**Background**

A regional purchasing body buys cleaning machines by tender for public clinics and transport halls. The halls stay open while they are cleaned. Staff now scrub the floors and spread disinfectant in two separate rounds. The body wants one machine for both: a self-driving floor-scrubbing robot that also spreads disinfectant mist. It expects to order 300 a year.

**Goals**

- Scrub at least 600 m² an hour and take the dirty water up again, at no more than 0.8 m/s among the public.
- Carry 12 kg of wash water and 5 kg of disinfectant.
- Give at least 1.5 litres of mist an hour, released at least 1.0 m above the floor.
- Run for 1.6 hours at a load of 600 W, from a 24 V supply on board.
- Let cleaning staff drain the dirty water through a hose, reach into its tank by hand, and take off the brushes and the floor wiper without tools.

**Constraints**

- Pass a doorway of 800 mm clear width, and turn round on the spot in an aisle of 1.2 m.
- Weigh at most 75 kg without liquids.
- Climb a ramp of 1:12 with full tanks, and hold there with the power off.
- Withstand 200 N from a hand that leans on the top, and a 50 N push to the rear at the head from which the mist leaves.
- See obstacles and people ahead, and stop before a stair edge.
- Have an emergency stop to ISO 13850, after which nothing restarts by itself.
- Bear wash water, detergent and disinfectant in daily use.

**Design reasoning**

## What the brief asks in numbers

- **Width of scrub.** At 0.5 m/s, 600 m²/h needs 600 / (0.5 × 3600) = 0.33 m.
- **Ramp.** Laden mass is 60 + 12 + 5 = 77 kg. On 1:12 it pulls back with 755 N × 0.083 = 63 N. On wheels of 80 mm radius that is 2.5 N m each.
- **Energy.** 600 W for 1.6 h is 960 Wh, so 40 Ah at 24 V.
- **Volume.** 300 a year favours formed sheet, rotational moulding and laser-cut metal over steel injection tools.

## Where things go

| Question | Alternative | Why it loses | Choice |
|---|---|---|---|
| Scrubbing | One 333 mm disc | Behind the front castor's swing it runs within 1 mm of the tyres | Two 200 mm discs, 204 mm apart, beside the castor |
| Drive wheels | Fixed to the chassis | At a ramp's foot the castors hold them 13 mm off the floor | Sprung, 16 mm down and 13 up |
| Springing | Each wheel by itself | The body rolls sideways on its springs | One axle, tied by a beam |
| Fog unit | Above the tanks | Its 206 × 162 × 470 mm (16 litres) on 0.10 m² of tank makes the body 0.16 m taller and puts mist over the electrics | Its own platform behind, on two castors |

The platform costs turning room. The farthest outlet lies 516 mm from the axle's middle, so the machine sweeps 1.03 m; the body alone would sweep 0.74 m.

## Keeping the wheels on the floor

Each hub motor hangs in a milled block, which slides in ball bushes on two 12 mm hardened posts. Four springs (2.2 mm wire, 13 coils, 105 mm free, 61 mm fitted) push with about 78 N each. With some 85 N of axle weight the tyres carry about 400 N. At the ramp's foot, 13 mm down, about 305 N remains, so 63 N needs a grip of 0.21 with the head raised. At the crest the axle has to rise 13 mm, or castors lift; its beam dips by 4 mm where it would strike the base plate.

| Axis | Needed | Available |
|---|---|---|
| Each wheel | 2.5 N m on the ramp | 4.7 rated, 12 peak; spring-applied brake 6 |
| Each brush | 36 N × 0.5 × 0.08 m = 1.4 N m | 3.5 N m at 180 rpm |
| Head lift | 72 N of head and 62 N of squeegee | 500 N, self-locking |

The head's 72 N is an estimate, still to be weighed.

## Scrubbing and drying

Slots in the lift's clevis let the head rest on the floor by its own weight. The lift can sink 15 mm as the bristles wear. Three ferrite magnets hold and drive each brush.

The squeegee is about 520 mm wide, 58 mm more than the brushes on each side. It rides on a pin over the middle of its blades, under its own spring, so its pressure on the floor stays the same as the brushes wear. Four magnets hold its bar. With the head raised, a pull at one end takes it off.

## Water and mist

The two tanks stand side by side on the deck under a top plate. Their outer faces lean in with the cone. The recovery tank has room for 16 litres, a 96 mm mouth and a 25 mm drain hose.

In the fog unit a pump lifts disinfectant into a chamber, where an overflow pipe keeps it 62 mm deep. Discs break it into mist, up to 1.8 l/h, and a fan drives the mist up a 50 mm mast. A 50 N push at the head bends the mast at its socket by 50 × 408 = 20,400 N mm. On a section modulus of 3,480 mm³ that is 5.9 MPa, low for PVC, which yields at about 50. A bridge on the housing takes this load, so the thin chamber does not.

About 0.9 litre drains from the chamber into the store at each stop, and a store for 5 litres alone would overflow. So it holds about 6.1 below its filler's mouth, and a second clip on its sight hose marks 5.

## Materials and processes at 300 a year

| Pieces | Material | Process | What it asks |
|---|---|---|---|
| Cone, skirts, lid, hatch, fog cap | ABS | Vacuum forming, routing | Sloping walls, round edges |
| Band before the lidar | PC that passes infrared | Vacuum forming | 3° of draft |
| Clear collar | PETG | Vacuum forming | A flange for bonding |
| Tanks, fog store, chamber | HDPE | Rotational moulding | Even walls, round edges, ports cut afterwards |
| Base plate, platform, brackets | Steel S235 | Laser, folded where needed, coating | Constant thickness |
| Fog housing | Steel DC01 | Laser, folding, coating | Large corner radii |
| Decks, top plate, bridge | Aluminium 5052 | Laser; folded where needed | Rims for stiffness |
| Brush deck, drawbar, axle beam | Stainless 304 | Laser; drawbar folded | Broken edges where hands reach |
| Wheel and head blocks | Aluminium 6061 | Milling, jig drilling, epoxy coating | One shape for three places |
| Mast, hub, branches, socket | PVC | Sawing, turning, milling | Stock tube and bar |
| Blades | Natural rubber | Steel-rule die | Flat strip, bent by its clamp |
| Nozzle, baffle, stop pad | PA12 | Powder printing | No tool |

Bought: hub motors, gear motors, lift, castors, battery, blower, pumps, atomiser, fan, lidar, camera, computer, drivers, switches and hose fittings.

## Seeing, stopping and wiring

A lidar looks through the band and a camera through the lid's rim. Two front range sensors watch the floor 380 mm ahead of the castor's contact. From 0.7 m/s, with a wet grip of 0.2, braking is 80 N / 77 kg = 1.04 m/s², or 0.24 m, plus 0.07 m for 0.1 s of delay.

The stop button on the lid drops a two-pole contactor through a self-holding relay. Its latch must be pulled out and a separate reset pressed before anything moves. A 3 mm doubler makes a 5.5 mm panel under the switch.

Power leads run round the chassis between the side panels. Three leads climb between the tanks and part at plugs in the well, so the cone lifts off. One outside lead feeds the fog unit. The blower's wet air leaves downward through the base plate.

## Building and servicing it

Posts, axle and springs go on the base plate first; clips hold the springs, so the deck goes on unloaded. Electrics, cleaning head and wheels follow, then deck, battery, tanks and top plate. Covers come next, and the fog unit, built aside, last. In service the hatch opens both tanks, and a wheel drops out once its lead is unplugged and its clamp is off.

## Check against the brief

Changes called for below are still missing from the model that follows; all of them hold up its release.

| Target | Verdict |
|---|---|
| 600 m²/h, 0.8 m/s at most | Met on paper: 0.404 × 0.5 × 3600 = 727 m²/h; speed is limited to 0.7 m/s. The discs leave 4 mm between them, which splayed bristles must cover: to be tested. That the dirty water is taken up isn't shown: the blower's suction at the blades, and what they leave behind in bends, are to be tested |
| 12 kg of wash water | Missed: 11.9 litres brimful, and about 2 remain when the float reports empty, so 9.9 can be used. The clean tank must grow, and its outlet and float sit lower, until 12 litres can be used; the recovery tank's float, which reports full at 11.5 litres, must then sit higher. Posts, leads and necks stand where the tanks meet, so where the room comes from has to be worked out |
| 5 kg of disinfectant | Met: 5 litres to the fill mark, and 5.9 with what drains back, where about 6.1 fit below the filler's mouth. About 0.7 remain in the store when its float reports empty, and 0.9 in the chamber, so 3.4 can be spread; 1.6 h at 1.8 l/h take 2.9 |
| Mist 1.5 l/h, at 1.0 m | Height met, 1.14 m; 1.8 l/h is the atomiser's rating, to be tested. The halls stay open, so people will breathe the mist: the buyer must name the disinfectant, and whether it may be spread among the public at this rate has to be worked out |
| 1.6 h at 600 W | Just met by a new battery, at 40 Ah × 24 V = 960 Wh, with no reserve, and missed as it ages. It must be larger; by how much, and where it fits, has to be worked out. All drives at full rating would draw more |
| Drain, hand access, tool-free removal | Drain met, by a 25 mm hose from the tank's floor; brushes met, as the head lifts 25 mm and the hub's nose is only 14 deep; reaching through the 96 mm mouth, which is tight for a large hand, and sliding the squeegee's bar out past the wheels and rear castors are to be tested. Changing the blades on the bar still takes a key |
| 800 mm door, 1.2 m aisle | Met: about 640 mm over the side plug, 1.03 m swept |
| 75 kg dry | Estimated at 60 kg, to be weighed |
| 1:12 ramp | Torque and brakes suffice. Grip is missed narrowly in the wet, with 0.21 needed at the foot against the 0.2 reckoned for braking: to be tested. Stronger wheel springs must leave well over 63 / 0.2 = 315 N there. But springs push hardest at the crest, 13 mm up: the present ones put about 490 N of the empty machine's 589 N on the tyres, and leave about 100 N for three castors. What stronger ones leave each castor has to be worked out, with empty tanks and at the crest |
| 200 N on top, 50 N at the head | The mast itself holds, at 5.9 MPa; the mast's bridge, the fog unit's rubber feet and coupling, the lid and the stop switch are to be tested |
| Obstacles, stair edge | 0.31 m of stopping against 0.38 m, to be tested. Down a 1:12 ramp only 80 − 63 = 17 N brakes, and 0.7 m/s takes 1.2 m. So the computer holds the robot to 0.2 m/s from before each ramp on its map, and wherever its inertial unit feels a slope; that takes 0.11 m, or 0.33 m at a grip of 0.17. At 0.16 next to nothing brakes, so the grip on wet ramps is to be tested. The front contact edge is too shallow to stop the robot from full speed; it backs up lidar and camera. Neither of these is safety-rated, so the need to see people is missed: a safety-rated scanner that cuts the drives by itself must replace the lidar; it can't look through the band, so its place and view have to be worked out |
| ISO 13850 stop | Circuit provides for it, to be tested; whether it reaches performance level c, the least that the standard allows, has to be worked out. The standard asks for red on yellow, which a white hatch would miss: the pad is red and the hatch round it yellow |
| Wash water and disinfectant | Most wetted pieces are plastic, rubber or stainless. Zinc plate and bare aluminium would corrode, and anodising would dissolve in alkaline floor cleaner, so the magnets, the squeegee's bar, the brush hubs, and the wheel and head blocks with their clamps have an epoxy coat. Fits and threads are masked and stay bare: endurance to be tested. The clevis on the brush deck, with its nuts, screws, pin and clip, is still zinc-plated: all of these must be stainless. The top plate is bare aluminium, and spills in the well wet it round their drain: it must be coated too. The castors and the screws under the base plate are zinc-plated too, and get splashes: to be tested |

design.py (build123d, millimetres) builds the pieces and their assembly, and ends with product, the parts list, where each made piece names the folder of its shop programs. Its other words: bodies: what moves as one, the first standing still; joins: how the copies of a body hold; joints: a tree, each at 0 in the pose drawn; stops: copies that meet at the end of a range; rolls: how it runs on the floor; springs: their two ends; cables: drawn only; order: each copy with the way it comes from, and how far; show: about six seconds of the product at work; along: threaded on before the wire is fixed; yearly: how many are made in a year; spec: the ratings, loads, sizes and flows of such a product; drives: what moves each axis; tools: tool points with their payload. Part 1 of 5:

FILE: design.py
"""Floor-scrubbing robot with an ultrasonic fog unit. It faces -y; its left side is +x."""
import functools
import math

from build123d import *


SIDES = (1, -1)  # left, right
CUT = Mode.SUBTRACT
CLEAR = {3: 3.4, 4: 4.5, 5: 5.5, 6: 6.6}  # ISO 273 medium
PITCH = {3: 0.5, 4: 0.7, 5: 0.8, 6: 1, 10: 1.5, 12: 1.75}
PILOT = 2.7  # for a 3.5 tapping screw
LEAD_IN = 0.5
EDGE_BREAK = 0.3  # on sheet that a hand meets and that is too long to tumble
CLINCH_HOLE = {3: 4.2, 4: 5.4, 5: 6.4}  # for self-clinching nuts

# The body's plan: a square with bowed sides, fuller at the rear
HALF = 300
FRONT_CORNER, REAR_CORNER = 100, 140  # centres of the corner arcs, from the middle
SIDE_ARC = 15  # half the angle of a side's arc
WALL, THIN_WALL, DRAFT = 2.5, 2, 3  # vacuum-formed covers

# Skirt and band
SKIRT_LOW, SKIRT_TOP = 45, 162
NOTCH_Z, NOTCH_X, RAMP_X = 139, 143, 215  # the skirt dips in front of the lidar
SEAM_Y, SEAM_GAP = -186, 1.5
EDGE_LOW, EDGE_TOP, EDGE_END_Y = 67, 85, -196  # contact edge
EDGE_T = 14  # it stands 9 proud of the covers, and switches in the first 2
BAND_TOP, BAND_HALF, BAND_FILLET = 198, 290, 5  # the cone slips over it with 3 a side
RIB_T, RIM_INNER, RIM_SCREWS = 5, 270, 280
RIM_ANGLES = (235, 270, 305, 340, 0, 48, 90, 132, 180, 200)
FITTING_Z, FITTING_D, SOCKET_ANGLE = 175, 16, 185.5
POWER_ANGLE, CHARGE_ANGLE, RESET_ANGLE = 62, 74, 78
FITTING_ANGLES = (SOCKET_ANGLE, POWER_ANGLE, CHARGE_ANGLE, RESET_ANGLE)

# Cone, ring, collar and lid
CONE_LOW, KNEE_Z, KNEE_HALF = 189, 213, 298
RING_Y, RING_Z, RING_TILT, RING_R, RING_H, RING_LEAN = -12, 610, 6, 201, 18, 12.5
GLUE_LINE = 0.1
CONE_DECK, CONE_FILLET = 20, 6  # above the ring's lower edge
RING_SEAT, RELIEF_LEAN = 11, 28  # the ring is bonded to its seat; above it the cone falls away
HEAD_Y = -3  # axis of well, glowing cylinder and lid
WELL_R, WELL_Z, WELL_DRAFT, WELL_FILLET = 113, 604, 3, 4
GLOW_D, GLOW_WALL = 250, 3
LID_Z, LID_TILT, LID_R, LID_LOW_R, LID_H, LID_FILLET = 750, -9, 168, 171, 31, 6
RECESS_R, RECESS_H = 116, 9
OPENING_R, STOP_TAB_W, LAMP_RING_R = 103, 60, 108  # under the hatch
DOUBLER_R, DOUBLER_T = 112, 3  # with the lid, a panel of 5.5 mm for the stop switch
COLLAR_R, COLLAR_TOP_R, COLLAR_HOLE_R, COLLAR_FILLET = 167.5, 156, 131, 5
HATCH_R, HATCH_H, HATCH_FILLET, FINGER_D = 112.5, 11, 5, 24
STOP_Y, STOP_HOLE, STOP_TRAVEL = 84, 22.3, 4  # IEC 60947 22 mm panel hole
PAD_W, PAD_ARC, PAD_GAP = 32, 34, 1.5
PAD_Z, PAD_H, PAD_LIP, PAD_WAIST, PAD_SEAT = 8, 16, 5, 22, 10  # latched, it stands 9 over the hatch, and fingers hook under its lip
TRIANGLE_W, TRIANGLE_H, TRIANGLE_T, TRIANGLE_R = 37, 32, 1.5, 240
PANE_W, PANE_H, PANE_T, PANE_DOWN = 57, 14, 1, 18
WINDOW_W, WINDOW_H, NOTCH_W, NOTCH_Y = 50, 12, 76, -153  # the camera's openings in lid and collar
CAMERA, CAMERA_AT, CAMERA_DIP = (48, 8, 6), (-161.5, -11.5), 30  # it sees from 5 degrees over level to 46 under

# Chassis
BASE_Z, BASE_T, BASE_HALF = 125, 5, 288
BASE_TOP = BASE_Z + BASE_T
DECK_Z, DECK_T, DECK_RIM, DECK_CORNER = 296, 3, 26, 30
DECK_TOP, POST_L = DECK_Z + DECK_T, DECK_Z - BASE_TOP
BAY_X, BAY_Y = 114, -24  # the battery lifts out through the deck
COVER_X, COVER_FRONT, COVER_T, COVER_SCREW_X, COVER_SCREW_YS = 130, -43, 3, 122, (0, 108)
FRAME_POST_D, FRAME_POST_X, FRAME_POST_Y = 20, 180, -105
TALL_POST_D, TALL_POST_YS = 16, (-160, 120)
POST_THREAD, POST_DRILL, POST_EDGE = 15, 19, 0.5
CASTOR_Y, BOSS_D = -238, 30
PANEL_X, PANEL_Y, PANEL_L, PANEL_T, PANEL_FLANGE, PANEL_SCREWS = 219, 5, 230, 2, 25, 95
SENSOR_AT, REAR_SENSORS = (228, -140), ((165, 375), (0, 485), (-165, 375))  # drop sensors that look straight down
RANGER, RANGER_X, RANGER_Y, RANGER_UP, RANGER_DIP = (24, 12, 10), 98, -249, 28, 25  # the front ones meet the floor 380 ahead of the castor
BRACKET_T, BRACKET_W, BRACKET_FOOT = 2, 28, 22
LAMP_AT = ((95, -258, 9), (150, 248, -18))  # x, y, angle
LIDAR_Y, LIDAR_HOLES = -232, 46
LOOM_Y, LOOM_HOLE, LEAD_WAY = -80, 16, 9
TRAY_WINDOW = (180, 160)

# Wheels and suspension
WHEEL_D, WHEEL_W, WHEEL_X, WHEEL_Y, AXLE_D, AXLE_FLAT = 160, 45, 190, 40, 16, 7
AXLE_Z = WHEEL_D / 2
GUIDE_X, GUIDE_D, GUIDE_PITCH = 149, 12, 76
GUIDE_PILOT_D, GUIDE_PILOT_L, GUIDE_PILOT_PLAY = 9, 4.5, 0.03
CLIP_Z, CLIP_GROOVE_D, CLIP_GROOVE_W, CLIP_T = 291, 10, 1.3, 1.2  # E-clip DIN 6799 10
DROP, BUMP, WASHER_T, SEAT_T = 16, 13, 3, 2.5  # wheel travel down and up: foot and crest of a 1:12 ramp take 13 each
BLOCK_T, BLOCK_W, BLOCK_LEG, BLOCK_TOP, BLOCK_FILLET = 30, 106, 44, 225, 6.5
BLOCK_BAR = BASE_TOP + WASHER_T + DROP
CLAMP_T, CLAMP_GAP, CLAMP_SCREW_Y, CLAMP_THREAD = 15, 1, 15, 16
BLOCK_LOW = AXLE_Z - AXLE_FLAT + CLAMP_GAP
BUSH_D, BUSH_L, BUSH_PLAY = 21, 30, 0.03  # linear ball bush LM12
BEAM_T, BEAM_LOW, BEAM_TOP, BEAM_ARCH, BEAM_ARCH_X, BEAM_HOLES, BEAM_THREAD = 4, 85, 115, 99, (62, 85), (16, 11), 14
BEAM_DIP, BEAM_DIP_X = 4, (87, 116)  # under the base plate's webs beside the battery's window
SPRING_D, SPRING_WIRE, SPRING_COILS, SPRING_FREE = 24, 2.2, 13, 105  # 78 N each as fitted, 50 N at full drop
SPRING_LOW, SPRING_TOP = BLOCK_TOP + SEAT_T, CLIP_Z - SEAT_T
SPRING_L = SPRING_TOP - SPRING_LOW
SLEEVE_D, SLEEVE_WALL = 18, 2.75
SLEEVE_Z = SPRING_LOW + BUMP + WASHER_T

# Cleaning head
LIFT, SINK, FLOAT = 25, 15, 25  # the actuator's travel up and down from where new bristles touch, and the head's play on its pin
LIFT_Y, ACTUATOR_Y = -50, -110
BRUSH_D, BRUSH_X, BRUSH_Y, BRISTLE_H, BRUSH_H = 200, 102, -120, 20, 32
HEAD_T, HEAD_R = 3, 95
HEAD_TOP = BLOCK_LOW - CLAMP_T
HEAD_Z = HEAD_TOP - HEAD_T
MOTOR_PCD, MOTOR_BOSS, SHAFT_D = 44, 32, 12
HUB_D, HUB_FLANGE_D, HUB_FLANGE_T, HUB_H, HUB_PCD, HUB_SET_Z = 30, 70, 6, 21, 52, 13
NOSE_D, NOSE_L, NOSE_TIP, FUNNEL_D = 20, 14, 3, 32  # the hub's nose finds the brush from 9 aside
MAGNET_D, MAGNET_H = 16, 4.5
FEED_R, FEED_ANGLE = 44, 225
CLEVIS_T, CLEVIS_W, HEAD_CLEVIS_W, CLEVIS_L, CLEVIS_EYE, CLEVIS_SCREWS = 3, 24, 38, 56, 9, 20
PIN_D, DECK_PIN, HEAD_PIN = 6, 17, 40  # the pins' heights over the clevises' feet
DRAWBAR_T, DRAWBAR_W, DRAWBAR_H, DRAWBAR_FRONT, DRAWBAR_REAR = 2, 110, 20, -68, 192
DRAWBAR_SCREW = (34, -33)

# Squeegee. It rides in gimbals on a pin over the middle of its blades, under a spring of its own
PIVOT_Y, PIVOT_Z, PIVOT_D, PIVOT_HUB_D, PIVOT_PLAY = 208, 50, 8, 20, 0.5
SAG, RISE, ROLL, NOD = 8, 22, 3, 3  # its travel down and up from the head, and the degrees that it rolls and pitches
CHEEK_T, CHEEK_W, CHEEK_LOW, CHEEK_TOP, CHEEK_SCREWS, CHEEK_SCREW_Z = 3, 24, 28, 88, (156, 180), 43.5
WIPER_SPRING_D, WIPER_SPRING_WIRE, WIPER_SPRING_COILS, WIPER_SPRING_FREE, WIPER_SEAT_Z = 22, 1.8, 10, 95, 59  # 32 N, and 11 N of weight
WIPER_SPRING_L, SPRING_PEG_D, SPRING_PEG_L = BASE_Z - WIPER_SEAT_Z, 18, 10
BAR_Z, BAR_T, BAR_END_Y = 18, 10, 48
REAR_ARC, FRONT_ARC = (22, 259), (8, 247)  # the squeegee bar's edges: centre y, radius
REAR_BLADE, FRONT_BLADE, STRAP_T = 3, 2, 1.5
REAR_SCREWS, FRONT_SCREWS, BAR_MAGNET_ANGLES = (14, 44, 74, 106, 136, 166), (20, 52, 78, 102, 128, 160), (48, 68)
FRONT_NOTCHES, NOTCH_D = range(30, 151, 15), 8
PORT_Y, PORT_L, PORT_W, PORT_SEAL_W, PORT_SEAL_T = 268, 56, 12, 6, 6
PEG_AT, PEG_D, PEG_PLAY, PEG_TIP, PEG_MOUTH = (42, 265), 10, 0.5, 5, 16
CARRIER_T, CARRIER_EDGE, NOZZLE_T, NOZZLE_W, NOZZLE_SCREWS = 3, ((115, 224), (162, 190), (184, 190)), 4, 136, ((38, 241), (60, 260))
SPIGOT_Y, SPIGOT_D, SPIGOT_WALL, SPIGOT_LOW, SPIGOT_TOP = 245, 32, 2.5, 62, 92  # for 32 mm suction hose

# Battery, tanks and pumps
BATTERY = (220, 200, 160)
BATTERY_Y, TRAY_T, TRAY_H, BATTERY_PAD_AT = 80, 2, 30, (58, 65)
TANK_FRONT, TANK_REAR, TANK_TOP, TANK_WALL, TANK_FILLET, TANK_PLAY = -170, 130, 591, 4, 10, 4
TANK_FOOT, TANK_HEAD = (224, 30, 20), (165, 65, 35)  # a tank's outer face, and the chamfers of its front and rear corner
SPLIT_X, TANK_GAP, POST_CORNER = 26.5, 13, 22  # 12 litres of clean water lie left of the gap, and room for 16 of dirty right of it
DECK_X, DECK_FRONT, DECK_REAR = TANK_FOOT[0] + TANK_PLAY, TANK_FRONT - TANK_PLAY, TANK_REAR + TANK_PLAY
MAT_T, COVER_MAT, COVER_MAT_AT = 5, (90, 140), (65, 36)
TANK_Z = DECK_TOP + COVER_T + MAT_T
CLEAN, DIRTY = SIDES
NECK_X, NECK_D, MOUTH_D = {CLEAN: 75, DIRTY: -48}, {CLEAN: 56, DIRTY: 108}, {CLEAN: 40, DIRTY: 96}  # a hand goes into the recovery tank
NECK_TOP, NECK_FILLET, NECK_ROOT, NECK_PLAY = 630, 5, 3, 4
NECK_SEAL_D, NECK_SEAL_T = {CLEAN: 84, DIRTY: 128}, 10
TOP_PLATE_R, TOP_ARM_W, TOP_PLATE_T, WELL_GASKET_T, CONE_SCREW_PITCH = 118, 70, 5, 1.5, (112, 136)
TOP_PLATE_Z = WELL_Z - 0.8 * WELL_GASKET_T - TOP_PLATE_T
GLAND_Y, SPILL_YS, SPILL_HOLE = -62, (-94, -140, -147), 11  # the well's drain in the top plate, the deck and the base plate
INLET_X, AIR_X, ELBOW_Z, BASKET_Y, CAGE_Y = -43, -94, 548, 22, 80
CLEAN_OUTLET_X, OUTLET_Z = 170, 338
TANK_SWITCH_AT = {CLEAN: (120, 352), DIRTY: (-60, 495)}  # empty, and full at 11.5 litres
DRAIN_AT, DRAIN_HEADING, DRAIN_D, DRAIN_Z, DRAIN_TAIL = (-175, 98), 50, 25, 280, 32  # in the recovery tank's floor, for 25 mm hose
DRAIN_EXIT_Y, DRAIN_EXIT_ANGLE, DRAIN_EXIT_LEAN, DRAIN_HOLE = 265.3, 102.5, 16, 40
DRAIN_HOSE_X, DRAIN_HOSE_Y, DRAIN_CLIP_Z = -130, 338, 500  # the hose hangs on the fog unit, plugged
FOAM_PAD = (100, 70, 10)
BLOWER_AT, BLOWER_R, BUFFER_H, EXHAUST_AT, EXHAUST_Z = (-172, 172), 42, 20, (-86, 212), 218
PUMP_AT, VALVE_AT = (172, 170), (0, -168)
BOARD, BOARD_AT, BOARD_HOLES, STANDOFF = (130, 120, 1.6), (-49, 228), (120, 110), 10
# The board's plugs: along it toward the rear, and up from its middle
PLUGS = {
    "supply": (54, -31), "contactor": (54, -19), "coil": (56, 28), "reset": (46, 53),
    "left brush": (-56, 37), "right brush": (-56, 19), "lift": (-56, 1), "fog unit": (-56, -25),
    "computer": (-44, 53), "tank levels": (-29, 53), "stop": (-14, 53), "lamp ring": (0, 53),
    "contact edge": (-47, -53), "drop sensors": (-33, -53), "front lamps": (-19, -53), "wash valve": (-8, -53),
    "rear lamps": (3, -53), "wash pump": (14, -53), "rear sensors": (27, -53),
}
BOX_U, BOX_Z, BOX_HOLES = 58, 223, (80, 116)  # computer and servo driver on their panel
CONTACTOR_AT, FUSE_AT, SWITCHGEAR_HOLES = (72, 252), (72, 195), 60

# Coupling and platform
COUPLE_ANGLE = 38
ANCHOR_R, ANCHOR_T, ANCHOR_SPAN, ANCHOR_LOW, ANCHOR_TOP = 143, 4, (-28, 20), 50, 160
ANCHOR_S, ANCHOR_ZS, SPACER_L = -15, (72, 104), 15
CORNER_T, CORNER_W, CORNER_LOW, CORNER_SCREWS = 5, 30, 60, (92, 108)
WING_X, WING_T, WING_Z, WING_H, WING_S, WING_PITCH = 240, 3, 106, 88, 8, 30
LINK_Y, LINK_PITCH, LINK_W, LINK_L, LINK_T, LINK_DZ = 293, 34, 17, 54, 6, 17
PLATFORM_Z, PLATFORM_T, PLATFORM_H, PLATFORM_GAP = 140, 3, 60, 3
PLATFORM_CORNERS = ((WING_X, 293), (WING_X, 326), (68, 502))
PLATFORM_SLOTS = ((0.42, 104, 36, 10), (0.68, 102, 70, 5))  # share of the slanted side, z, length, width
BRACE_Y, BRACE_W, BRACE_END, BRACE_FLARE = 302, 20, 350, (150, 200)
FOG_CASTOR_X, FOG_CASTOR_Y = 100, 408

# Fog unit; its pieces are built about the mast's axis
FOG_Y = 391
HOUSING_X, HOUSING_Y, HOUSING_T, HOUSING_R, HOUSING_LOW, HOUSING_TOP = 103, 81, 1, 12, 155, 625
VENT_Z, VENT_Y, VENT_W, VENT_DOWN = 585, 58, 4, 26
CAP_X, CAP_Y, CAP_LOW, CAP_TOP, CAP_FLAT, CAP_SLOPE, CAP_FILLET, CAP_DRAFT = 109, 86.5, 618, 680, 48, 38, 12, 3
CAP_SCREW_X, CAP_SCREW_Y, TAB_W, TAB_END = 64, 40, 36, 55
TIE_X, TIE_T, TIE_W, TIE_TOP, TIE_FOOT = 111.5, 2, 28, 570, 22
YOKE_T, YOKE_LOW, YOKE_RING_D, CLAW_Z, LATCH_ZS = 1.5, 578, 84, 586, (518, 555)
FLOOR_Z, SHELF_Z, SHELF_T, SHELF_FLANGE, SHELF_SCREW_X = 171.5, 442, 1.5, 16.5, 50
FOOT_X, FOOT_Y, FOOT_H = 88, 60, 30
LEAD_X, LEAD_Z, LEAD_HOLE = 72, 414, 16.2  # the lead's gland points inward
STORE_X, STORE_Y, STORE_LOW, STORE_TOP, STORE_WALL, STORE_FILLET = HOUSING_X - 2, HOUSING_Y - 2, FLOOR_Z + MAT_T, 402, 3, 15
FILLER_Y, FILLER_Z, FILLER_OUT, FILLER_TOP = 43, 340, 30, 387  # on the right; its mouth lies under the store's top, which can't be overfilled
SIGHT_X, SIGHT_Z, SIGHT_OUT, SIGHT_CLIP_Z = -50, 203, 10, 412  # a clear hose on the back shows the level; lowered, it drains the store
FILL_MARK_Z = 344  # a second clip on that hose: its upper edge stands at 5 litres
CHAMBER_X, CHAMBER_Y, CHAMBER_TOP, CHAMBER_WALL, CHAMBER_FILLET = (-92, 52), 68, 627, 4, 12
ATOMISER_X, OVERFLOW_AT, DUMP_AT, LEVEL_AT, DIP_AT = -22, (-62, 39), (-62, -39), (25, -30), (62, -2)
LIFT_PUMP_AT, BOOST_AT, FEED_AT = (78, -40), (78, 38), (-50, 595)
PIPE_D, PIPE_WALL, PIPE_LOW, LIQUID_H, SEAL_D = 20, 2, 190, 62, 25
FAN_Z, FAN_S, FAN_T, FAN_PITCH, FAN_BORE = 571, 80, 25, 71.5, 76  # 80 mm fan
BAFFLE_T, BAFFLE_L, AIR_BORE = 2, 30, 70
WELL_NUT_D, WELL_NUT_FLANGE, GASKET_T = 8, 1.4, 2  # the nuts' flanges stop the fan's foam gasket at 30% squeeze
BRIDGE_W, BRIDGE_T, BRIDGE_Z, BRIDGE_LOW, BRIDGE_SCREW_X, BRIDGE_SCREW_Z = 104, 3, 633, 602, 38, 610
SOCKET_D, SOCKET_H, SOCKET_FLANGE_D, SOCKET_FLANGE_T, SOCKET_PCD, SOCKET_BORE = 60, 52, 84, 5, 72, 44
SOCKET_PILOT_D, SOCKET_GASKET_D, SOCKET_GASKET_T = 56, 63, 8
GROOVE_D, GROOVE_W, GROOVE_Z = 53.2, 2.65, 40  # O-ring 50 x 2
MAST_D, MAST_WALL, MAST_TOP, SOCKET_PLAY, CROWN_PLAY = 50, 2, 1058, 0.4, 0.2
MAST_LEAD_L, MAST_LEAD_ANGLE, MAST_LEAD_BLEND, MAST_TIP_R = 3, 15, 4, 0.3  # lead-in for the O-ring, ISO 3601-2
CROWN_D, CROWN_LOW_D, CROWN_LOW, CROWN_TOP, CROWN_WALL, CROWN_EDGE = 72, 64, 1040, 1096, 4, 1.5
BRANCH_W, BRANCH_H, BRANCH_WALL, BRANCH_R, BRANCH_PLAY = 34, 14, 1.5, 5, 0.1
BRANCH_Z, BRANCH_RISE, BRANCH_TURN, DUCT_IN, BRANCH_IN, BRANCH_OUT = 1058, 26, 59, 17, 27, 192

FRONT_CASTOR = dict(d=63, w=20, h=84, trail=22, head=36, cup=4, sheet=2, stem=15, hub=24, axle=6)
FOG_CASTOR = dict(d=75, w=25, h=100, trail=30, head=44, cup=5, sheet=2.5, stem=25, hub=29, axle=8)

RING = Pos(0, RING_Y, RING_Z) * Rot(RING_TILT, 0, 0)
COLLAR = RING * Pos(0, 0, RING_H + GLUE_LINE)
LID = Pos(0, HEAD_Y, LID_Z) * Rot(LID_TILT, 0, 0)
FOG = Pos(0, FOG_Y, 0)
UP, DOWN = (0, 0, 1), (0, 0, -1)


# ---------------------------------------------------------------- shapes that recur

def tan(angle):
    return math.tan(math.radians(angle))


def polar(r, angle, x=0, y=0):
    return x + r * math.cos(math.radians(angle)), y + r * math.sin(math.radians(angle))


def facing(point, way):
    """A place whose z axis points that way."""
    return Location(Plane(origin=point, z_dir=way))


def both(points):
    """Each point and its twin on the right side."""
    return [(s * p[0], *p[1:]) for p in points for s in SIDES]


def mirrored(half):
    """A whole outline from its left half."""
    return [*half, *[(-x, y) for x, y in reversed(half)]]


def grid(centre, pitch):
    return [(centre[0] + a * pitch[0] / 2, centre[1] + b * pitch[1] / 2) for a in SIDES for b in SIDES]


def pair(centre, pitch):
    return [(centre[0] + a * pitch / 2, centre[1]) for a in SIDES]


def rod(d, z0, z1, mode=Mode.ADD):
    """A cylinder along z, at the current places."""
    with Locations((0, 0, (z0 + z1) / 2)):
        Cylinder(d / 2, abs(z1 - z0), mode=mode)


def taper(d0, d1, z0, z1, mode=Mode.ADD):
    """A cone from d0 at z0 up to d1 at z1, at the current places."""
    with Locations((0, 0, (z0 + z1) / 2)):
        Cone(d0 / 2, d1 / 2, z1 - z0, mode=mode)


def slab(length, width, z0, z1, x=0, y=0, mode=Mode.ADD):
    with Locations((x, y, (z0 + z1) / 2)):
        Box(length, width, abs(z1 - z0), mode=mode)


def holes(d, points):
    """Round holes in the current sketch."""
    with Locations(*points):
        Circle(d / 2, mode=CUT)


def bores(d, places, depth=16):
    """Holes square through a wall, at places that face out of it."""
    with Locations(*places):
        Cylinder(d / 2, depth, mode=CUT)


def lead_ins(d, places):
    """Chamfers the mouths of bores, at places that face out of them."""
    with Locations(*places):
        Cone(d / 2, d / 2 + LEAD_IN, LEAD_IN, align=(Align.CENTER, Align.CENTER, Align.MAX), mode=CUT)


def on_plan(half, angle, full=1):
    """The point of the body's plan whose normal has that angle. full: 1 at the skirt, 0 for a circle."""
    nx, ny = polar(1, angle)
    centre = full * (FRONT_CORNER if ny < 0 else REAR_CORNER)
    corner_r = half - centre * (1 + tan(SIDE_ARC / 2))
    side_r = corner_r + centre / math.sin(math.radians(SIDE_ARC))
    if abs(ny) < math.sin(math.radians(SIDE_ARC)):
        return polar(side_r, angle, math.copysign(1, nx) * (half - side_r), 0)
    if abs(nx) < math.sin(math.radians(SIDE_ARC)):
        return polar(side_r, angle, 0, math.copysign(1, ny) * (half - side_r))
    return polar(corner_r, angle, math.copysign(centre, nx), math.copysign(centre, ny))


def plan(half, z=0, full=1):
    turns = sorted([0, 180, 360] + [q + a for q in (0, 90, 180, 270) for a in (SIDE_ARC, 90 - SIDE_ARC)])
    arcs = [Edge.make_three_point_arc(*[(*on_plan(half, t, full), z) for t in (a, (a + b) / 2, b)]) for a, b in zip(turns, turns[1:])]
    return Face(Wire(arcs))


def fold(path, thick, radius):
    """The section of a folded strip whose middle runs along path."""
    points = [Vector(*p) for p in path]
    ways = [(b - a).normalized() for a, b in zip(points, points[1:])]
    lefts = [Vector(-w.Y, w.X) for w in ways]
    mitres = [lefts[0], *[(a + b) / (1 + a.dot(b)) for a, b in zip(lefts, lefts[1:])], lefts[-1]]
    faces = {s: [p + m * (s * thick / 2) for p, m in zip(points, mitres)] for s in SIDES}
    with BuildSketch() as section:
        Polygon(*faces[-1], *reversed(faces[1]), align=None)
        for k in range(1, len(points) - 1):
            inner = 1 if ways[k - 1].cross(ways[k]).Z > 0 else -1
            for side, r in ((inner, radius), (-inner, radius + thick)):
                fillet(section.vertices().sort_by_distance(faces[side][k])[0], r)
    return section.sketch


def flange(a, b, z, height, thick):
    """A flange on the edge a to b of a sheet that lies to its left. Edge and z are on the sheet's middle; it is bent at one thickness."""
    a, b = Vector(*a, z), Vector(*b, z)
    along = (b - a).normalized()
    across = Plane(origin=a, x_dir=along.cross(Vector(UP)), z_dir=-along)
    extrude(across * fold([(-2 * thick, 0), (0, 0), (0, height)], thick, thick), amount=(b - a).length, dir=along)


def break_edges(sheet, thick, size, below=math.inf):
    """Chamfers a sheet's cut edges on both sides up to a height, all but those of its round holes."""
    if size:
        faces = {}
        for face in sheet.faces():
            for edge in face.edges():
                faces.setdefault(edge, []).append(face)
        square = [edge for edge, both_sides in faces.items() if abs(both_sides[0].normal_at(edge @ 0.5).dot(both_sides[-1].normal_at(edge @ 0.5))) < 0.1]
        chamfer([edge for edge in square if not edge.is_closed and abs(edge.length - thick) > 0.01 and (edge @ 0.5).Z < below], size)


def rounded_box(xs, half_y, z0, z1, radius, inset=0):
    with BuildPart() as box:
        slab(xs[1] - xs[0] - 2 * inset, 2 * (half_y - inset), z0 + inset, z1 - inset, x=sum(xs) / 2)
        fillet(box.edges(), radius - inset)
    return box.part


def tube(d, wall, length):
    with BuildPart() as piece:
        rod(d, 0, length)
        rod(d - 2 * wall, 0, length, CUT)
    return piece.part


def curved(outline, radius, thick):
    """A pane that lies on a cylinder about y, with its middle at the origin."""
    with BuildPart() as pane:
        extrude(outline, amount=10, both=True)
        with Locations(Pos(0, 0, -radius) * Rot(90, 0, 0)):
            Cylinder(radius + thick, 100, mode=Mode.INTERSECT)
            Cylinder(radius, 100, mode=CUT)
    return pane.part


# ---------------------------------------------------------------- skirt and band

def skirt_half(z):
    return HALF - (SKIRT_TOP - z) * tan(DRAFT)


def skirt_body(inset, low=SKIRT_LOW, top=SKIRT_TOP):
    with BuildPart() as body:
        loft([plan(skirt_half(z) - inset, z) for z in (low, top)], ruled=True)
    return body.part


def couple(side, r, s, z):
    """A place at a rear corner: r out from the corner's centre, s along the skirt toward the rear. Its z points outward."""
    nx, ny = polar(1, COUPLE_ANGLE)
    return Location(Plane((side * (REAR_CORNER + r * nx - s * ny), REAR_CORNER + r * ny + s * nx, z), x_dir=UP, z_dir=(side * nx, ny, 0)))


EDGE_LEAD_ANGLE = 310
EDGE_LEAD = facing((*on_plan(skirt_half(EDGE_LOW + 9), EDGE_LEAD_ANGLE), EDGE_LOW + 9), (*polar(1, EDGE_LEAD_ANGLE), 0))


def make_front_skirt():
    with BuildPart() as skirt:
        add(skirt_body(0))
        add(skirt_body(WALL, SKIRT_LOW - 5, SKIRT_TOP + 5), mode=CUT)
        split(bisect_by=Plane.XZ.offset(-SEAM_Y))
        with BuildSketch(Plane.XZ):
            Polygon((-NOTCH_X, NOTCH_Z), (NOTCH_X, NOTCH_Z), (RAMP_X, SKIRT_TOP), (0, 2 * SKIRT_TOP), (-RAMP_X, SKIRT_TOP), align=None)
        extrude(amount=2 * HALF, mode=CUT)
        bores(5, [EDGE_LEAD])
    return skirt.part


SPACER_HOLES = [couple(s, ANCHOR_R, ANCHOR_S, z) for s in SIDES for z in ANCHOR_ZS]
SPACER_HOLE_D = 13
REAR_LEAD_Z = 113
REAR_LEAD = facing((*on_plan(skirt_half(REAR_LEAD_Z), 86), REAR_LEAD_Z), (*polar(1, 86), -tan(DRAFT)))  # for the platform's sensors


def make_rear_skirt():
    with BuildPart() as skirt:
        add(skirt_body(0))
        add(skirt_body(WALL, SKIRT_LOW - 5, SKIRT_TOP + 5), mode=CUT)
        split(bisect_by=Plane.XZ.offset(-SEAM_Y - SEAM_GAP), keep=Keep.BOTTOM)
        bores(SPACER_HOLE_D, SPACER_HOLES, 30)
        bores(LEAD_WAY, [REAR_LEAD])
    return skirt.part


RIM_HOLES = [on_plan(RIM_SCREWS, a) for a in RIM_ANGLES]


def rib(seam, keep):
    """A shelf that is cemented inside a skirt and screwed to the base plate"""
    with BuildPart() as shelf:
        with BuildSketch():
            add(plan(skirt_half(BASE_TOP) - WALL))
            add(plan(RIM_INNER), mode=CUT)
            holes(CLEAR[4], RIM_HOLES)
        extrude(amount=RIB_T)
        split(bisect_by=Plane.XZ.offset(-seam), keep=keep)
    return shelf.part


def make_front_rib():
    return rib(SEAM_Y, Keep.TOP)


def make_rear_rib():
    return rib(SEAM_Y + SEAM_GAP, Keep.BOTTOM)


BAND_LOW = BASE_TOP + RIB_T


def band_half(z):
    return BAND_HALF + (z - BAND_LOW) * tan(DRAFT)


def on_band(angle, inset=0):
    return Location(Plane((*on_plan(band_half(FITTING_Z) - inset, angle), FITTING_Z - inset * -tan(DRAFT)), x_dir=None, z_dir=(*polar(1, angle), -tan(DRAFT))))


def band_body(inset, top=BAND_TOP):
    with BuildPart() as body:
        loft([plan(band_half(z) - inset, z) for z in (BAND_LOW + inset, top)], ruled=True)
        fillet(body.faces().sort_by(Axis.Z)[0].edges(), BAND_FILLET - inset)
    return body.part


def make_band():
    """Black polycarbonate that passes the lidar's infrared light."""
    with BuildPart() as band:
        add(band_body(0))
        add(band_body(THIN_WALL, BAND_TOP + 5), mode=CUT)
        with BuildSketch(Plane.XY.offset(BAND_LOW)):
            add(plan(RIM_INNER))
            with Locations(*RIM_HOLES):
                Circle(CLEAR[4] / 2)
        extrude(amount=THIN_WALL, mode=CUT)
        bores(FITTING_D + 0.5, [on_band(a) for a in FITTING_ANGLES])
    return band.part


def make_contact_edge():
    with BuildPart() as edge:
        add(skirt_body(-EDGE_T, EDGE_LOW, EDGE_TOP))
        add(skirt_body(-0.03), mode=CUT)
        split(bisect_by=Plane.XZ.offset(-EDGE_END_Y))
    return edge.part


# ---------------------------------------------------------------- cone and head

def ring_r(h):
    return RING_R - h * tan(RING_LEAN)


@functools.cache
def cone_body(inset, low=CONE_LOW):
    """The cone to its sloping deck, with the well for the tanks' necks."""
    foot = HALF + (CONE_LOW - low) * (HALF - KNEE_HALF) / (KNEE_Z - CONE_LOW)
    slant = inset / math.cos(math.radians(RING_LEAN))
    with BuildPart() as well:
        with Locations((0, HEAD_Y, WELL_Z + WALL - inset)):
            Cone(WELL_R + inset, WELL_R + inset + 60 * tan(WELL_DRAFT), 60, align=(Align.CENTER, Align.CENTER, Align.MIN))
        fillet(well.edges().filter_by(GeomType.CIRCLE).sort_by(Axis.Z)[0], WELL_FILLET + inset)
    with BuildPart() as body:
        rounds = [(RING_R, 0), (ring_r(RING_SEAT), RING_SEAT), (ring_r(RING_SEAT) - (CONE_DECK - inset - RING_SEAT) * tan(RELIEF_LEAN), CONE_DECK - inset)]
        loft([plan(foot - inset, low), plan(KNEE_HALF - slant, KNEE_Z), *[RING * plan(r - slant, h, 0) for r, h in rounds]], ruled=True)
        add(well.part, mode=CUT)
        fillet(body.faces().filter_by(GeomType.PLANE).sort_by(Axis.Z)[-1].edges(), CONE_FILLET - inset)
    return body.part


NECK_HOLES = [(NECK_D[tank] + NECK_PLAY, (NECK_X[tank], HEAD_Y)) for tank in SIDES]
WELL_HOLES = NECK_HOLES + [(34, (SPLIT_X, GLAND_Y)), (16, (SPLIT_X, SPILL_YS[0]))]
CONE_SCREWS = grid((0, HEAD_Y), CONE_SCREW_PITCH)
DRAIN_EXIT = facing((DRAIN_HOSE_X, DRAIN_EXIT_Y, DRAIN_Z + 3), (*polar(1, DRAIN_EXIT_ANGLE), tan(DRAIN_EXIT_LEAN)))  # in the cone's back


def make_cone():
    with BuildPart() as cone:
        add(cone_body(0))
        add(cone_body(WALL, CONE_LOW - 6), mode=CUT)
        with BuildSketch(Plane.XY.offset(WELL_Z)):  # the well's floor
            for d, at in WELL_HOLES + [(CLEAR[5], at) for at in CONE_SCREWS]:
                with Locations(at):
                    Circle(d / 2)
        extrude(amount=2 * WALL, both=True, mode=CUT)
        bores(DRAIN_HOLE, [DRAIN_EXIT])
    return cone.part


RING_INNER = RING_R + GLUE_LINE
RING_OUTER = RING_INNER + THIN_WALL / math.cos(math.radians(RING_LEAN))


def make_trim_ring():
    lean = RING_H * tan(RING_LEAN)
    with BuildPart() as ring:
        with BuildSketch(Plane.XZ):
            Polygon((RING_INNER, 0), (RING_OUTER, 0), (RING_OUTER - lean, RING_H), (RING_INNER - lean, RING_H), align=None)
        revolve()
    return ring.part


def triangle_outline():
    with BuildSketch() as outline:
        Polygon((-TRIANGLE_W / 2, 0), (0, -TRIANGLE_H), (TRIANGLE_W / 2, 0), align=None)
        fillet(outline.vertices(), 1)
    return outline.sketch


def make_triangle():
    return curved(triangle_outline(), TRIANGLE_R, TRIANGLE_T)


LID_ON_COLLAR = COLLAR.inverse() * LID


@functools.cache
def collar_body(inset, low=0):
    """A wedge of a cone from the ring to the lid. Its top runs on inside the lid's rim as a flange."""
    slant = inset / math.cos(math.radians(18))
    foot = RING_OUTER - RING_H * tan(RING_LEAN) - slant
    sections = [plan(foot, 0, 0), LID_ON_COLLAR * plan(COLLAR_R - slant, -LID_H, 0), LID_ON_COLLAR * plan(COLLAR_TOP_R - 0.7 * inset, -WALL - inset, 0)]
    with BuildPart() as body:
        loft([plan(foot - low * tan(18), low, 0)] * (low < 0) + sections, ruled=True)
        fillet(body.faces().filter_by(GeomType.PLANE).sort_by(Axis.Z)[-1].edges(), COLLAR_FILLET - inset)
    return body.part


def camera_notch():
    """In the collar's front"""
    with BuildSketch() as notch:
        with Locations((0, NOTCH_Y)):
            RectangleRounded(NOTCH_W, COLLAR_HOLE_R, 11, align=(Align.CENTER, Align.MIN))
    return notch.sketch


def make_collar():
    middle = LID_ON_COLLAR.position
    with BuildPart() as collar:
        add(collar_body(0))
        add(collar_body(THIN_WALL, -5), mode=CUT)
        with BuildSketch(Plane.XY.offset(middle.Z)):
            with Locations((0, middle.Y)):
                Circle(COLLAR_HOLE_R)
            add(camera_notch())
        extrude(amount=60, both=True, mode=CUT)
    return collar.part


GLOW_LOW = RING_Z + CONE_DECK / math.cos(math.radians(RING_TILT)) + (HEAD_Y - RING_Y) * tan(RING_TILT)
GLOW_TOP = LID_Z - WALL / math.cos(math.radians(LID_TILT)) - GLUE_LINE  # bonded: it carries the lid
GLOW_HOLE = facing((0, -GLOW_D / 2, GLOW_TOP + GLOW_D / 2 * tan(-LID_TILT) - 16), (0, -1, 0))  # for the camera's lead


def make_glow_cylinder():
    with BuildPart() as glow:
        rod(GLOW_D, GLOW_LOW - 30, GLOW_TOP + 30)
        rod(GLOW_D - 2 * GLOW_WALL, GLOW_LOW - 30, GLOW_TOP + 30, CUT)
        split(bisect_by=Plane(Pos(0, 0, GLOW_LOW) * Rot(RING_TILT, 0, 0)))
        split(bisect_by=Plane(Pos(0, 0, GLOW_TOP) * Rot(LID_TILT, 0, 0)), keep=Keep.BOTTOM)
        bores(8, [GLOW_HOLE])
    return glow.part


RIM_LEAN = (LID_LOW_R - LID_R) / LID_H


def on_rim(angle):
    return Location(Plane((*polar(LID_R + PANE_DOWN * RIM_LEAN, angle - 90), -PANE_DOWN), x_dir=(*polar(1, angle), 0), z_dir=(*polar(1, angle - 90), RIM_LEAN)))


def lid_body(inset, depth=LID_H):
    lean = 1 / RECESS_H
    with BuildPart() as body:
        with BuildSketch(Plane.XZ) as section:
            rim, mouth, floor = (LID_R - inset + inset * RIM_LEAN, -inset), (RECESS_R + inset - inset * lean, -inset), (RECESS_R - 1 + inset - inset * lean, -RECESS_H - inset)
            Polygon((0, -depth), (LID_R - inset + depth * RIM_LEAN, -depth), rim, mouth, floor, (0, floor[1]), align=None)
            for corner, r in ((rim, LID_FILLET - inset), (mouth, 5 - inset), (floor, 2 + inset)):
                fillet(section.vertices().sort_by_distance(corner)[0], r)
        revolve()
    return body.part


def lid_opening():
    """A hand and both caps go through it; a tab is left for the stop switch."""
    with BuildSketch() as opening:
        Circle(OPENING_R)
        with Locations((0, STOP_Y + OPENING_R / 2)):
            SlotCenterToCenter(OPENING_R, STOP_TAB_W, rotation=90, mode=CUT)
        fillet([v for v in opening.vertices() if v.Y > STOP_Y + 1], 9)
    return opening.sketch


def window_outline():
    with BuildSketch() as outline:
        with Locations((0, -PANE_DOWN)):
            RectangleRounded(WINDOW_W, WINDOW_H, 3.5)
    return outline.sketch


def make_lid():
    with BuildPart() as lid:
        add(lid_body(0))
        add(lid_body(WALL, LID_H + 5), mode=CUT)
        extrude(lid_opening(), amount=-LID_H, mode=CUT)
        with Locations((0, STOP_Y)):
            rod(STOP_HOLE, -LID_H, 0, CUT)
        extrude(Plane.XZ.offset(LID_R) * window_outline(), amount=10, both=True, mode=CUT)
    return lid.part


DOUBLER_LOW = -RECESS_H - WALL - DOUBLER_T


def make_lid_doubler():
    """Cemented under the lid, round its opening: it takes the blow on the stop switch, and the lamp ring sticks to it"""
    with BuildPart() as doubler:
        with BuildSketch():
            Circle(DOUBLER_R)
            add(lid_opening(), mode=CUT)
            holes(STOP_HOLE, [(0, STOP_Y)])
        extrude(amount=DOUBLER_T)
    return doubler.part


CAMERA_SEAT = Pos(0, *CAMERA_AT) * Rot(90 + CAMERA_DIP, 0, 0) * Pos(0, 0, -CAMERA[2])  # on the lid; the camera looks along its z


def make_camera_wedge():
    """Bonded under the lid: it tips the camera down, close behind its window"""
    foot = (CAMERA_SEAT * Pos(0, -CAMERA[1] / 2, 0)).position
    with BuildPart() as wedge:
        with BuildSketch(Plane.YZ):
            Polygon((foot.Y, foot.Z), (foot.Y + 16, -WALL - 2), (foot.Y + 16, -WALL), (foot.Y + (foot.Z + WALL) * tan(CAMERA_DIP), -WALL), align=None)
        extrude(amount=CAMERA[0] / 2 - 2, both=True)
    return wedge.part


def pane_outline():
    with BuildSketch() as outline:
        RectangleRounded(PANE_W, PANE_H, 3)
    return outline.sketch


PANE_R = LID_LOW_R + 1


def make_camera_pane():
    return curved(pane_outline(), PANE_R, PANE_T)


def kidney(width):
    with BuildSketch() as outline:
        with BuildLine(mode=Mode.PRIVATE):
            arc = CenterArc((0, 0), STOP_Y, 90 - PAD_ARC / 2, PAD_ARC)
        SlotArc(arc, width)
    return outline.sketch


def hatch_body(inset, low=0):
    with BuildPart() as body:
        with BuildSketch(Plane.XZ) as section:
            top = HATCH_H - inset
            Polygon((0, low), (HATCH_R - inset - low * tan(5), low), (HATCH_R - inset - top * tan(5), top), (0, top), align=None)
            fillet(section.vertices().group_by(Axis.Y)[-1].sort_by(Axis.X)[-1], HATCH_FILLET - inset)
        revolve()
    return body.part


FINGER_Y = FINGER_D / 2 + 8 - HATCH_R


def make_hatch():
    with BuildPart() as hatch:
        add(hatch_body(0))
        add(hatch_body(WALL, -5), mode=CUT)
        extrude(kidney(PAD_W + 2 * PAD_GAP), amount=2 * HATCH_H, both=True, mode=CUT)
        with Locations((0, FINGER_Y)):
            rod(FINGER_D, 0, HATCH_H, CUT)
    return hatch.part


def make_stop_pad():
    with BuildPart() as pad:
        extrude(kidney(PAD_WAIST), amount=PAD_H - PAD_LIP, dir=UP)
        extrude(Plane.XY.offset(PAD_H - PAD_LIP) * kidney(PAD_W), amount=PAD_LIP, dir=UP)
        fillet(pad.faces().sort_by(Axis.Z)[-1].edges(), 3)
        with Locations((0, STOP_Y)):
            rod(16.1, 0, PAD_SEAT, CUT)  # seat on the switch's plunger
    return pad.part


# ---------------------------------------------------------------- chassis

WHEEL_GUIDES = [(s * GUIDE_X, WHEEL_Y + e * GUIDE_PITCH / 2) for s in SIDES for e in SIDES]
LIFT_GUIDES = both([(GUIDE_PITCH / 2, LIFT_Y)])
FRAME_POSTS = both([(FRAME_POST_X, FRAME_POST_Y)])
GUIDES = WHEEL_GUIDES + LIFT_GUIDES
POSTS = GUIDES + FRAME_POSTS
TALL_POSTS = [(SPLIT_X, y) for y in TALL_POST_YS]
LOOM_HOLES = [(SPLIT_X, LOOM_Y), (SPLIT_X, SPILL_YS[1])]  # for the lid's leads, and the spill hose
BRUSHES = both([(BRUSH_X, BRUSH_Y)])
FEEDS = both([polar(FEED_R, FEED_ANGLE, BRUSH_X, BRUSH_Y)])
COVER_HOLES = both([(COVER_SCREW_X, y) for y in COVER_SCREW_YS])
PANEL_FOOT_HOLES = both([(PANEL_X + PANEL_FLANGE * 0.6, PANEL_Y + k * PANEL_SCREWS) for k in (-1, 0, 1)])
PANEL_TOP_HOLES = both([(PANEL_X - PANEL_FLANGE * 0.6, PANEL_Y + k * PANEL_SCREWS) for k in SIDES])
CLEVIS_HOLES = both([(CLEVIS_SCREWS, ACTUATOR_Y)])
CORNER_HOLES = [tuple(couple(s, r, ANCHOR_S, 0).position)[:2] for s in SIDES for r in CORNER_SCREWS]
LIDAR_SCREWS = both([(LIDAR_HOLES / 2, LIDAR_Y + e * LIDAR_HOLES / 2) for e in SIDES])
BLOWER_HOLES = [polar(BLOWER_R, a, *BLOWER_AT) for a in (90, 210, 330)]
PUMP_FEET, VALVE_FEET = [(x, y) for x in (-10, 40) for y in (-28, 28)], [(-26, 0), (26, 0)]
PUMP_HOLES = [(PUMP_AT[0] + x, PUMP_AT[1] + y) for x, y in PUMP_FEET] + [(VALVE_AT[0] + x, VALVE_AT[1] + y) for x, y in VALVE_FEET]
LEAD_HOLES = [(70, -228), (120, 222), on_plan(RIM_INNER - 12, EDGE_LEAD_ANGLE), (48, 240)]  # lamps, contact edge and rear sensors
BRACKET_HOLES = pair((0, RANGER_Y + BRACKET_FOOT * 0.65), BRACKET_W / 2)
BRACKET_SCREWS = both([(RANGER_X + x, y) for x, y in BRACKET_HOLES])


def make_base_plate():
    with BuildPart() as plate:
        with BuildSketch():
            add(plan(BASE_HALF))
            for s in SIDES:  # wheel, slide block and motor lead
                with Locations((s * (WHEEL_X - 1), WHEEL_Y)):
                    RectangleRounded(WHEEL_W + 9, WHEEL_D + 6, 6, mode=CUT)
                with Locations((s * (GUIDE_X - 5), WHEEL_Y)):
                    RectangleRounded(BLOCK_T + 32, BLOCK_LEG + 12, 6, mode=CUT)
            with Locations((0, LIFT_Y)):
                RectangleRounded(BLOCK_LEG + 12, BLOCK_T + 6, 3, mode=CUT)
            with Locations((0, ACTUATOR_Y)):
                RectangleRounded(CLEVIS_L + 12, HEAD_CLEVIS_W + 18, 6, mode=CUT)
            holes(2 * FEED_R + 18, BRUSHES)
            with Locations((0, BATTERY_Y)):  # the battery's tray closes it
                RectangleRounded(*TRAY_WINDOW, 20, mode=CUT)
            holes(SPIGOT_D + 14, [(0, SPIGOT_Y)])
            holes(SPIGOT_D + 10, [EXHAUST_AT])
            holes(SPILL_HOLE, [(SPLIT_X, SPILL_YS[2])])
            holes(LEAD_WAY, LEAD_HOLES)
            holes(GUIDE_PILOT_D, GUIDES)  # reamed
            holes(CLEAR[6], FRAME_POSTS + BLOWER_HOLES)
            holes(CLEAR[3], LIDAR_SCREWS)
            holes(4, RIM_HOLES + PUMP_HOLES + BRACKET_SCREWS)
            holes(5, PANEL_FOOT_HOLES + CORNER_HOLES)
            holes(6, [(0, PIVOT_Y)])
            holes(12, both([SENSOR_AT]))  # M12 x 1
        extrude(amount=BASE_T)
    return plate.part


def post(d, length, edge=POST_EDGE):
    """A round bar, tapped M6 at both ends."""
    with BuildPart() as bar:
        rod(d, 0, length)
        if edge:
            chamfer(bar.edges().filter_by(GeomType.CIRCLE), edge)
        for end, way in ((0, 1), (length, -1)):
            rod(6, end, end + way * POST_THREAD, CUT)
            rod(5, end, end + way * POST_DRILL, CUT)
    return bar.part


def make_guide_post():
    """Hardened shafting. Its pilot stands in a reamed hole; an E-clip in its groove holds the spring while the deck is off."""
    groove_top = CLIP_Z + CLIP_T - BASE_TOP
    with BuildPart() as bar:
        rod(GUIDE_D, 0, POST_L)
        rod(GUIDE_PILOT_D - GUIDE_PILOT_PLAY, -GUIDE_PILOT_L, 0)
        rims = bar.edges().filter_by(GeomType.CIRCLE).group_by(Axis.Z)
        chamfer(rims[0] + rims[-1], POST_EDGE)
        rod(GUIDE_D, groove_top - CLIP_GROOVE_W, groove_top, CUT)
        rod(CLIP_GROOVE_D, groove_top - CLIP_GROOVE_W, groove_top)
        for end, way in ((-GUIDE_PILOT_L, 1), (POST_L, -1)):
            rod(6, end, end + way * POST_THREAD, CUT)
            rod(5, end, end + way * POST_DRILL, CUT)
    return bar.part


def make_frame_post():
    return post(FRAME_POST_D, POST_L)


TALL_POST_L = TOP_PLATE_Z - DECK_TOP - COVER_T


def make_tall_post():
    return post(TALL_POST_D, TALL_POST_L, 0)


BOSS_THREAD, BOSS_DRILL = 27, 32


def castor_boss(length):
    """Welded under its plate; takes the castor's M10 stem."""
    with BuildPart() as boss:
        rod(BOSS_D, 0, length)
        chamfer(boss.edges().filter_by(GeomType.CIRCLE), POST_EDGE)
        rod(10, 0, BOSS_THREAD, CUT)
        rod(8.5, 0, BOSS_DRILL, CUT)
    return boss.part


FRONT_BOSS_L = BASE_Z - FRONT_CASTOR["h"]
FOG_BOSS_L = PLATFORM_Z - PLATFORM_T - FOG_CASTOR["h"]


def make_front_boss():
    return castor_boss(FRONT_BOSS_L)


def make_fog_boss():
    return castor_boss(FOG_BOSS_L)


def block_outline():
    with BuildSketch() as outline:
        half = [(BLOCK_LEG / 2, BLOCK_LOW), (BLOCK_LEG / 2, BLOCK_BAR), (BLOCK_W / 2, BLOCK_BAR), (BLOCK_W / 2, BLOCK_TOP)]
        Polygon(*mirrored(half), align=None)
        fillet([v for v in outline.vertices() if abs(v.Y - BLOCK_BAR) < 1 and abs(v.X) < BLOCK_LEG], BLOCK_FILLET)
        with Locations((0, AXLE_Z - AXLE_D / 2)):  # the axle's seat is open downward
            SlotCenterToCenter(AXLE_D, AXLE_D, rotation=90, mode=CUT)
        ends = outline.vertices().group_by(Axis.Y)
        fillet(ends[0] + ends[-1], 1)
    return outline.sketch


BUSH_MOUTHS = [facing((0, s * GUIDE_PITCH / 2, z), way) for z, way in ((BLOCK_TOP, UP), (BLOCK_BAR, DOWN)) for s in SIDES]
BEAM_SCREWS = grid((0, (BEAM_LOW + BEAM_TOP) / 2), BEAM_HOLES)
BEAM_MOUTHS = [facing((x, BLOCK_LEG / 2, z), (0, 1, 0)) for x, z in BEAM_SCREWS]

def make_slide_block():
    """Carries a wheel's axle, or the cleaning head, on two guide posts and four ball bushes."""
    with BuildPart() as block:
        extrude(Plane.YZ * block_outline(), amount=BLOCK_T / 2, both=True)
        with Locations(*[(0, s * GUIDE_PITCH / 2) for s in SIDES]):
            rod(BUSH_D + BUSH_PLAY, BLOCK_BAR, BLOCK_TOP, CUT)
            rod(BUSH_D + BUSH_PLAY + 2 * LEAD_IN, BLOCK_BAR - 1, BLOCK_BAR, CUT)
        lead_ins(BUSH_D + BUSH_PLAY, BUSH_MOUTHS)
        with Locations(*BEAM_MOUTHS):
            rod(6, -BEAM_THREAD, 0, CUT)
            rod(5, -BEAM_THREAD - 2, 0, CUT)
        with Locations(*[(0, s * CLAMP_SCREW_Y) for s in SIDES]):
            rod(6, BLOCK_LOW, BLOCK_LOW + CLAMP_THREAD, CUT)
            rod(5, BLOCK_LOW, BLOCK_LOW + CLAMP_THREAD + 4, CUT)
    return block.part


CLAMP_HOLES = [facing((0, CLAMP_T / 2, s * CLAMP_SCREW_Y), (0, 1, 0)) for s in SIDES]


def make_axle_clamp():
    """Two screws draw it onto the axle's flat; with it off, the wheel drops out. A third one spaces the cleaning head from its block."""
    with BuildPart() as clamp:
        slab(BLOCK_T, CLAMP_T, -BLOCK_LEG / 2, BLOCK_LEG / 2)
        bores(CLEAR[6], CLAMP_HOLES, 2 * CLAMP_T)
    return clamp.part


def make_axle_beam():
    """Ties the wheels' blocks into one axle, so that the body can't roll on its springs. It arches over the drawbar, and dips under the base plate's webs."""
    end = GUIDE_X + BLOCK_T / 2
    inner, outer = BEAM_DIP_X
    dip = [(outer + BEAM_DIP, BEAM_TOP), (outer, BEAM_TOP - BEAM_DIP), (inner, BEAM_TOP - BEAM_DIP), (inner - BEAM_DIP, BEAM_TOP)]
    with BuildPart() as beam:
        with BuildSketch() as outline:
            Polygon(*mirrored([(BEAM_ARCH_X[0], BEAM_ARCH), (BEAM_ARCH_X[1], BEAM_LOW), (end, BEAM_LOW), (end, BEAM_TOP), *dip]), align=None)
            fillet(outline.vertices(), 3)
            holes(CLEAR[6], both([(GUIDE_X + x, z) for x, z in BEAM_SCREWS]))
        extrude(amount=BEAM_T)
    return beam.part


def make_wheel_spring():
    return tube(SPRING_D, SPRING_WIRE, SPRING_L)


def make_stop_sleeve():
    return tube(SLEEVE_D, SLEEVE_WALL, SPRING_TOP - SLEEVE_Z)


def bay(half, front):
    """Cuts the current sketch open toward the rear."""
    with Locations((0, front)):
        Rectangle(2 * half, HALF, align=(Align.CENTER, Align.MIN), mode=CUT)


def make_deck():
    """Carries the tanks inside its rims, and ties the posts' upper ends."""
    x, front, rear = DECK_X + DECK_T / 2, DECK_FRONT - DECK_T / 2, DECK_REAR + DECK_T / 2
    back, rim, corner = 1.5 * DECK_T, DECK_RIM - DECK_T / 2, DECK_CORNER + 8
    with BuildPart() as deck:
        with BuildSketch():
            Polygon(*mirrored([(x - back - DECK_CORNER, front + back), (x - back, front + back + DECK_CORNER), (x - back, rear - back)]), align=None)
            bay(BAY_X, BAY_Y)
            holes(DRAIN_D + 17, [DRAIN_AT])  # the drain's elbow comes down through this notch
            with Locations(Pos(*DRAIN_AT) * Rot(0, 0, DRAIN_HEADING)):
                Rectangle(3 * DRAIN_TAIL, DRAIN_D + 5, align=(Align.MIN, Align.CENTER), mode=CUT)
            holes(CLEAR[6], POSTS + TALL_POSTS[:1])
            holes(CLEAR[5], PANEL_TOP_HOLES + CLEVIS_HOLES)
            holes(CLINCH_HOLE[5], COVER_HOLES)
            holes(LOOM_HOLE, LOOM_HOLES)
        extrude(amount=DECK_T)
        flange((corner - x, front), (x - corner, front), DECK_T / 2, rim, DECK_T)
        for s, inner in zip(SIDES, (BAY_X, -DRAIN_AT[0])):
            flange(*[(s * x, front + corner), (s * x, rear - 8)][::s], DECK_T / 2, rim, DECK_T)
            flange(*[(s * (x - 8), rear), (s * inner, rear)][::s], DECK_T / 2, rim, DECK_T)
    return deck.part


def make_battery_cover():
    """Closes the deck, holds the battery down, and carries the rear tall post; its rim stiffens it."""
    rear = DECK_REAR + COVER_T / 2
    edge = rear - 1.5 * COVER_T
    with BuildPart() as cover:
        with BuildSketch():
            with Locations((0, (COVER_FRONT + edge) / 2)):
                RectangleRounded(2 * COVER_X, edge - COVER_FRONT, 5)
            holes(CLEAR[5], COVER_HOLES)
            holes(CLEAR[6], TALL_POSTS[1:])
        extrude(amount=COVER_T)
        flange((BAY_X - 4, rear), (4 - BAY_X, rear), COVER_T / 2, DECK_RIM - 1.5 * COVER_T, COVER_T)
    return cover.part
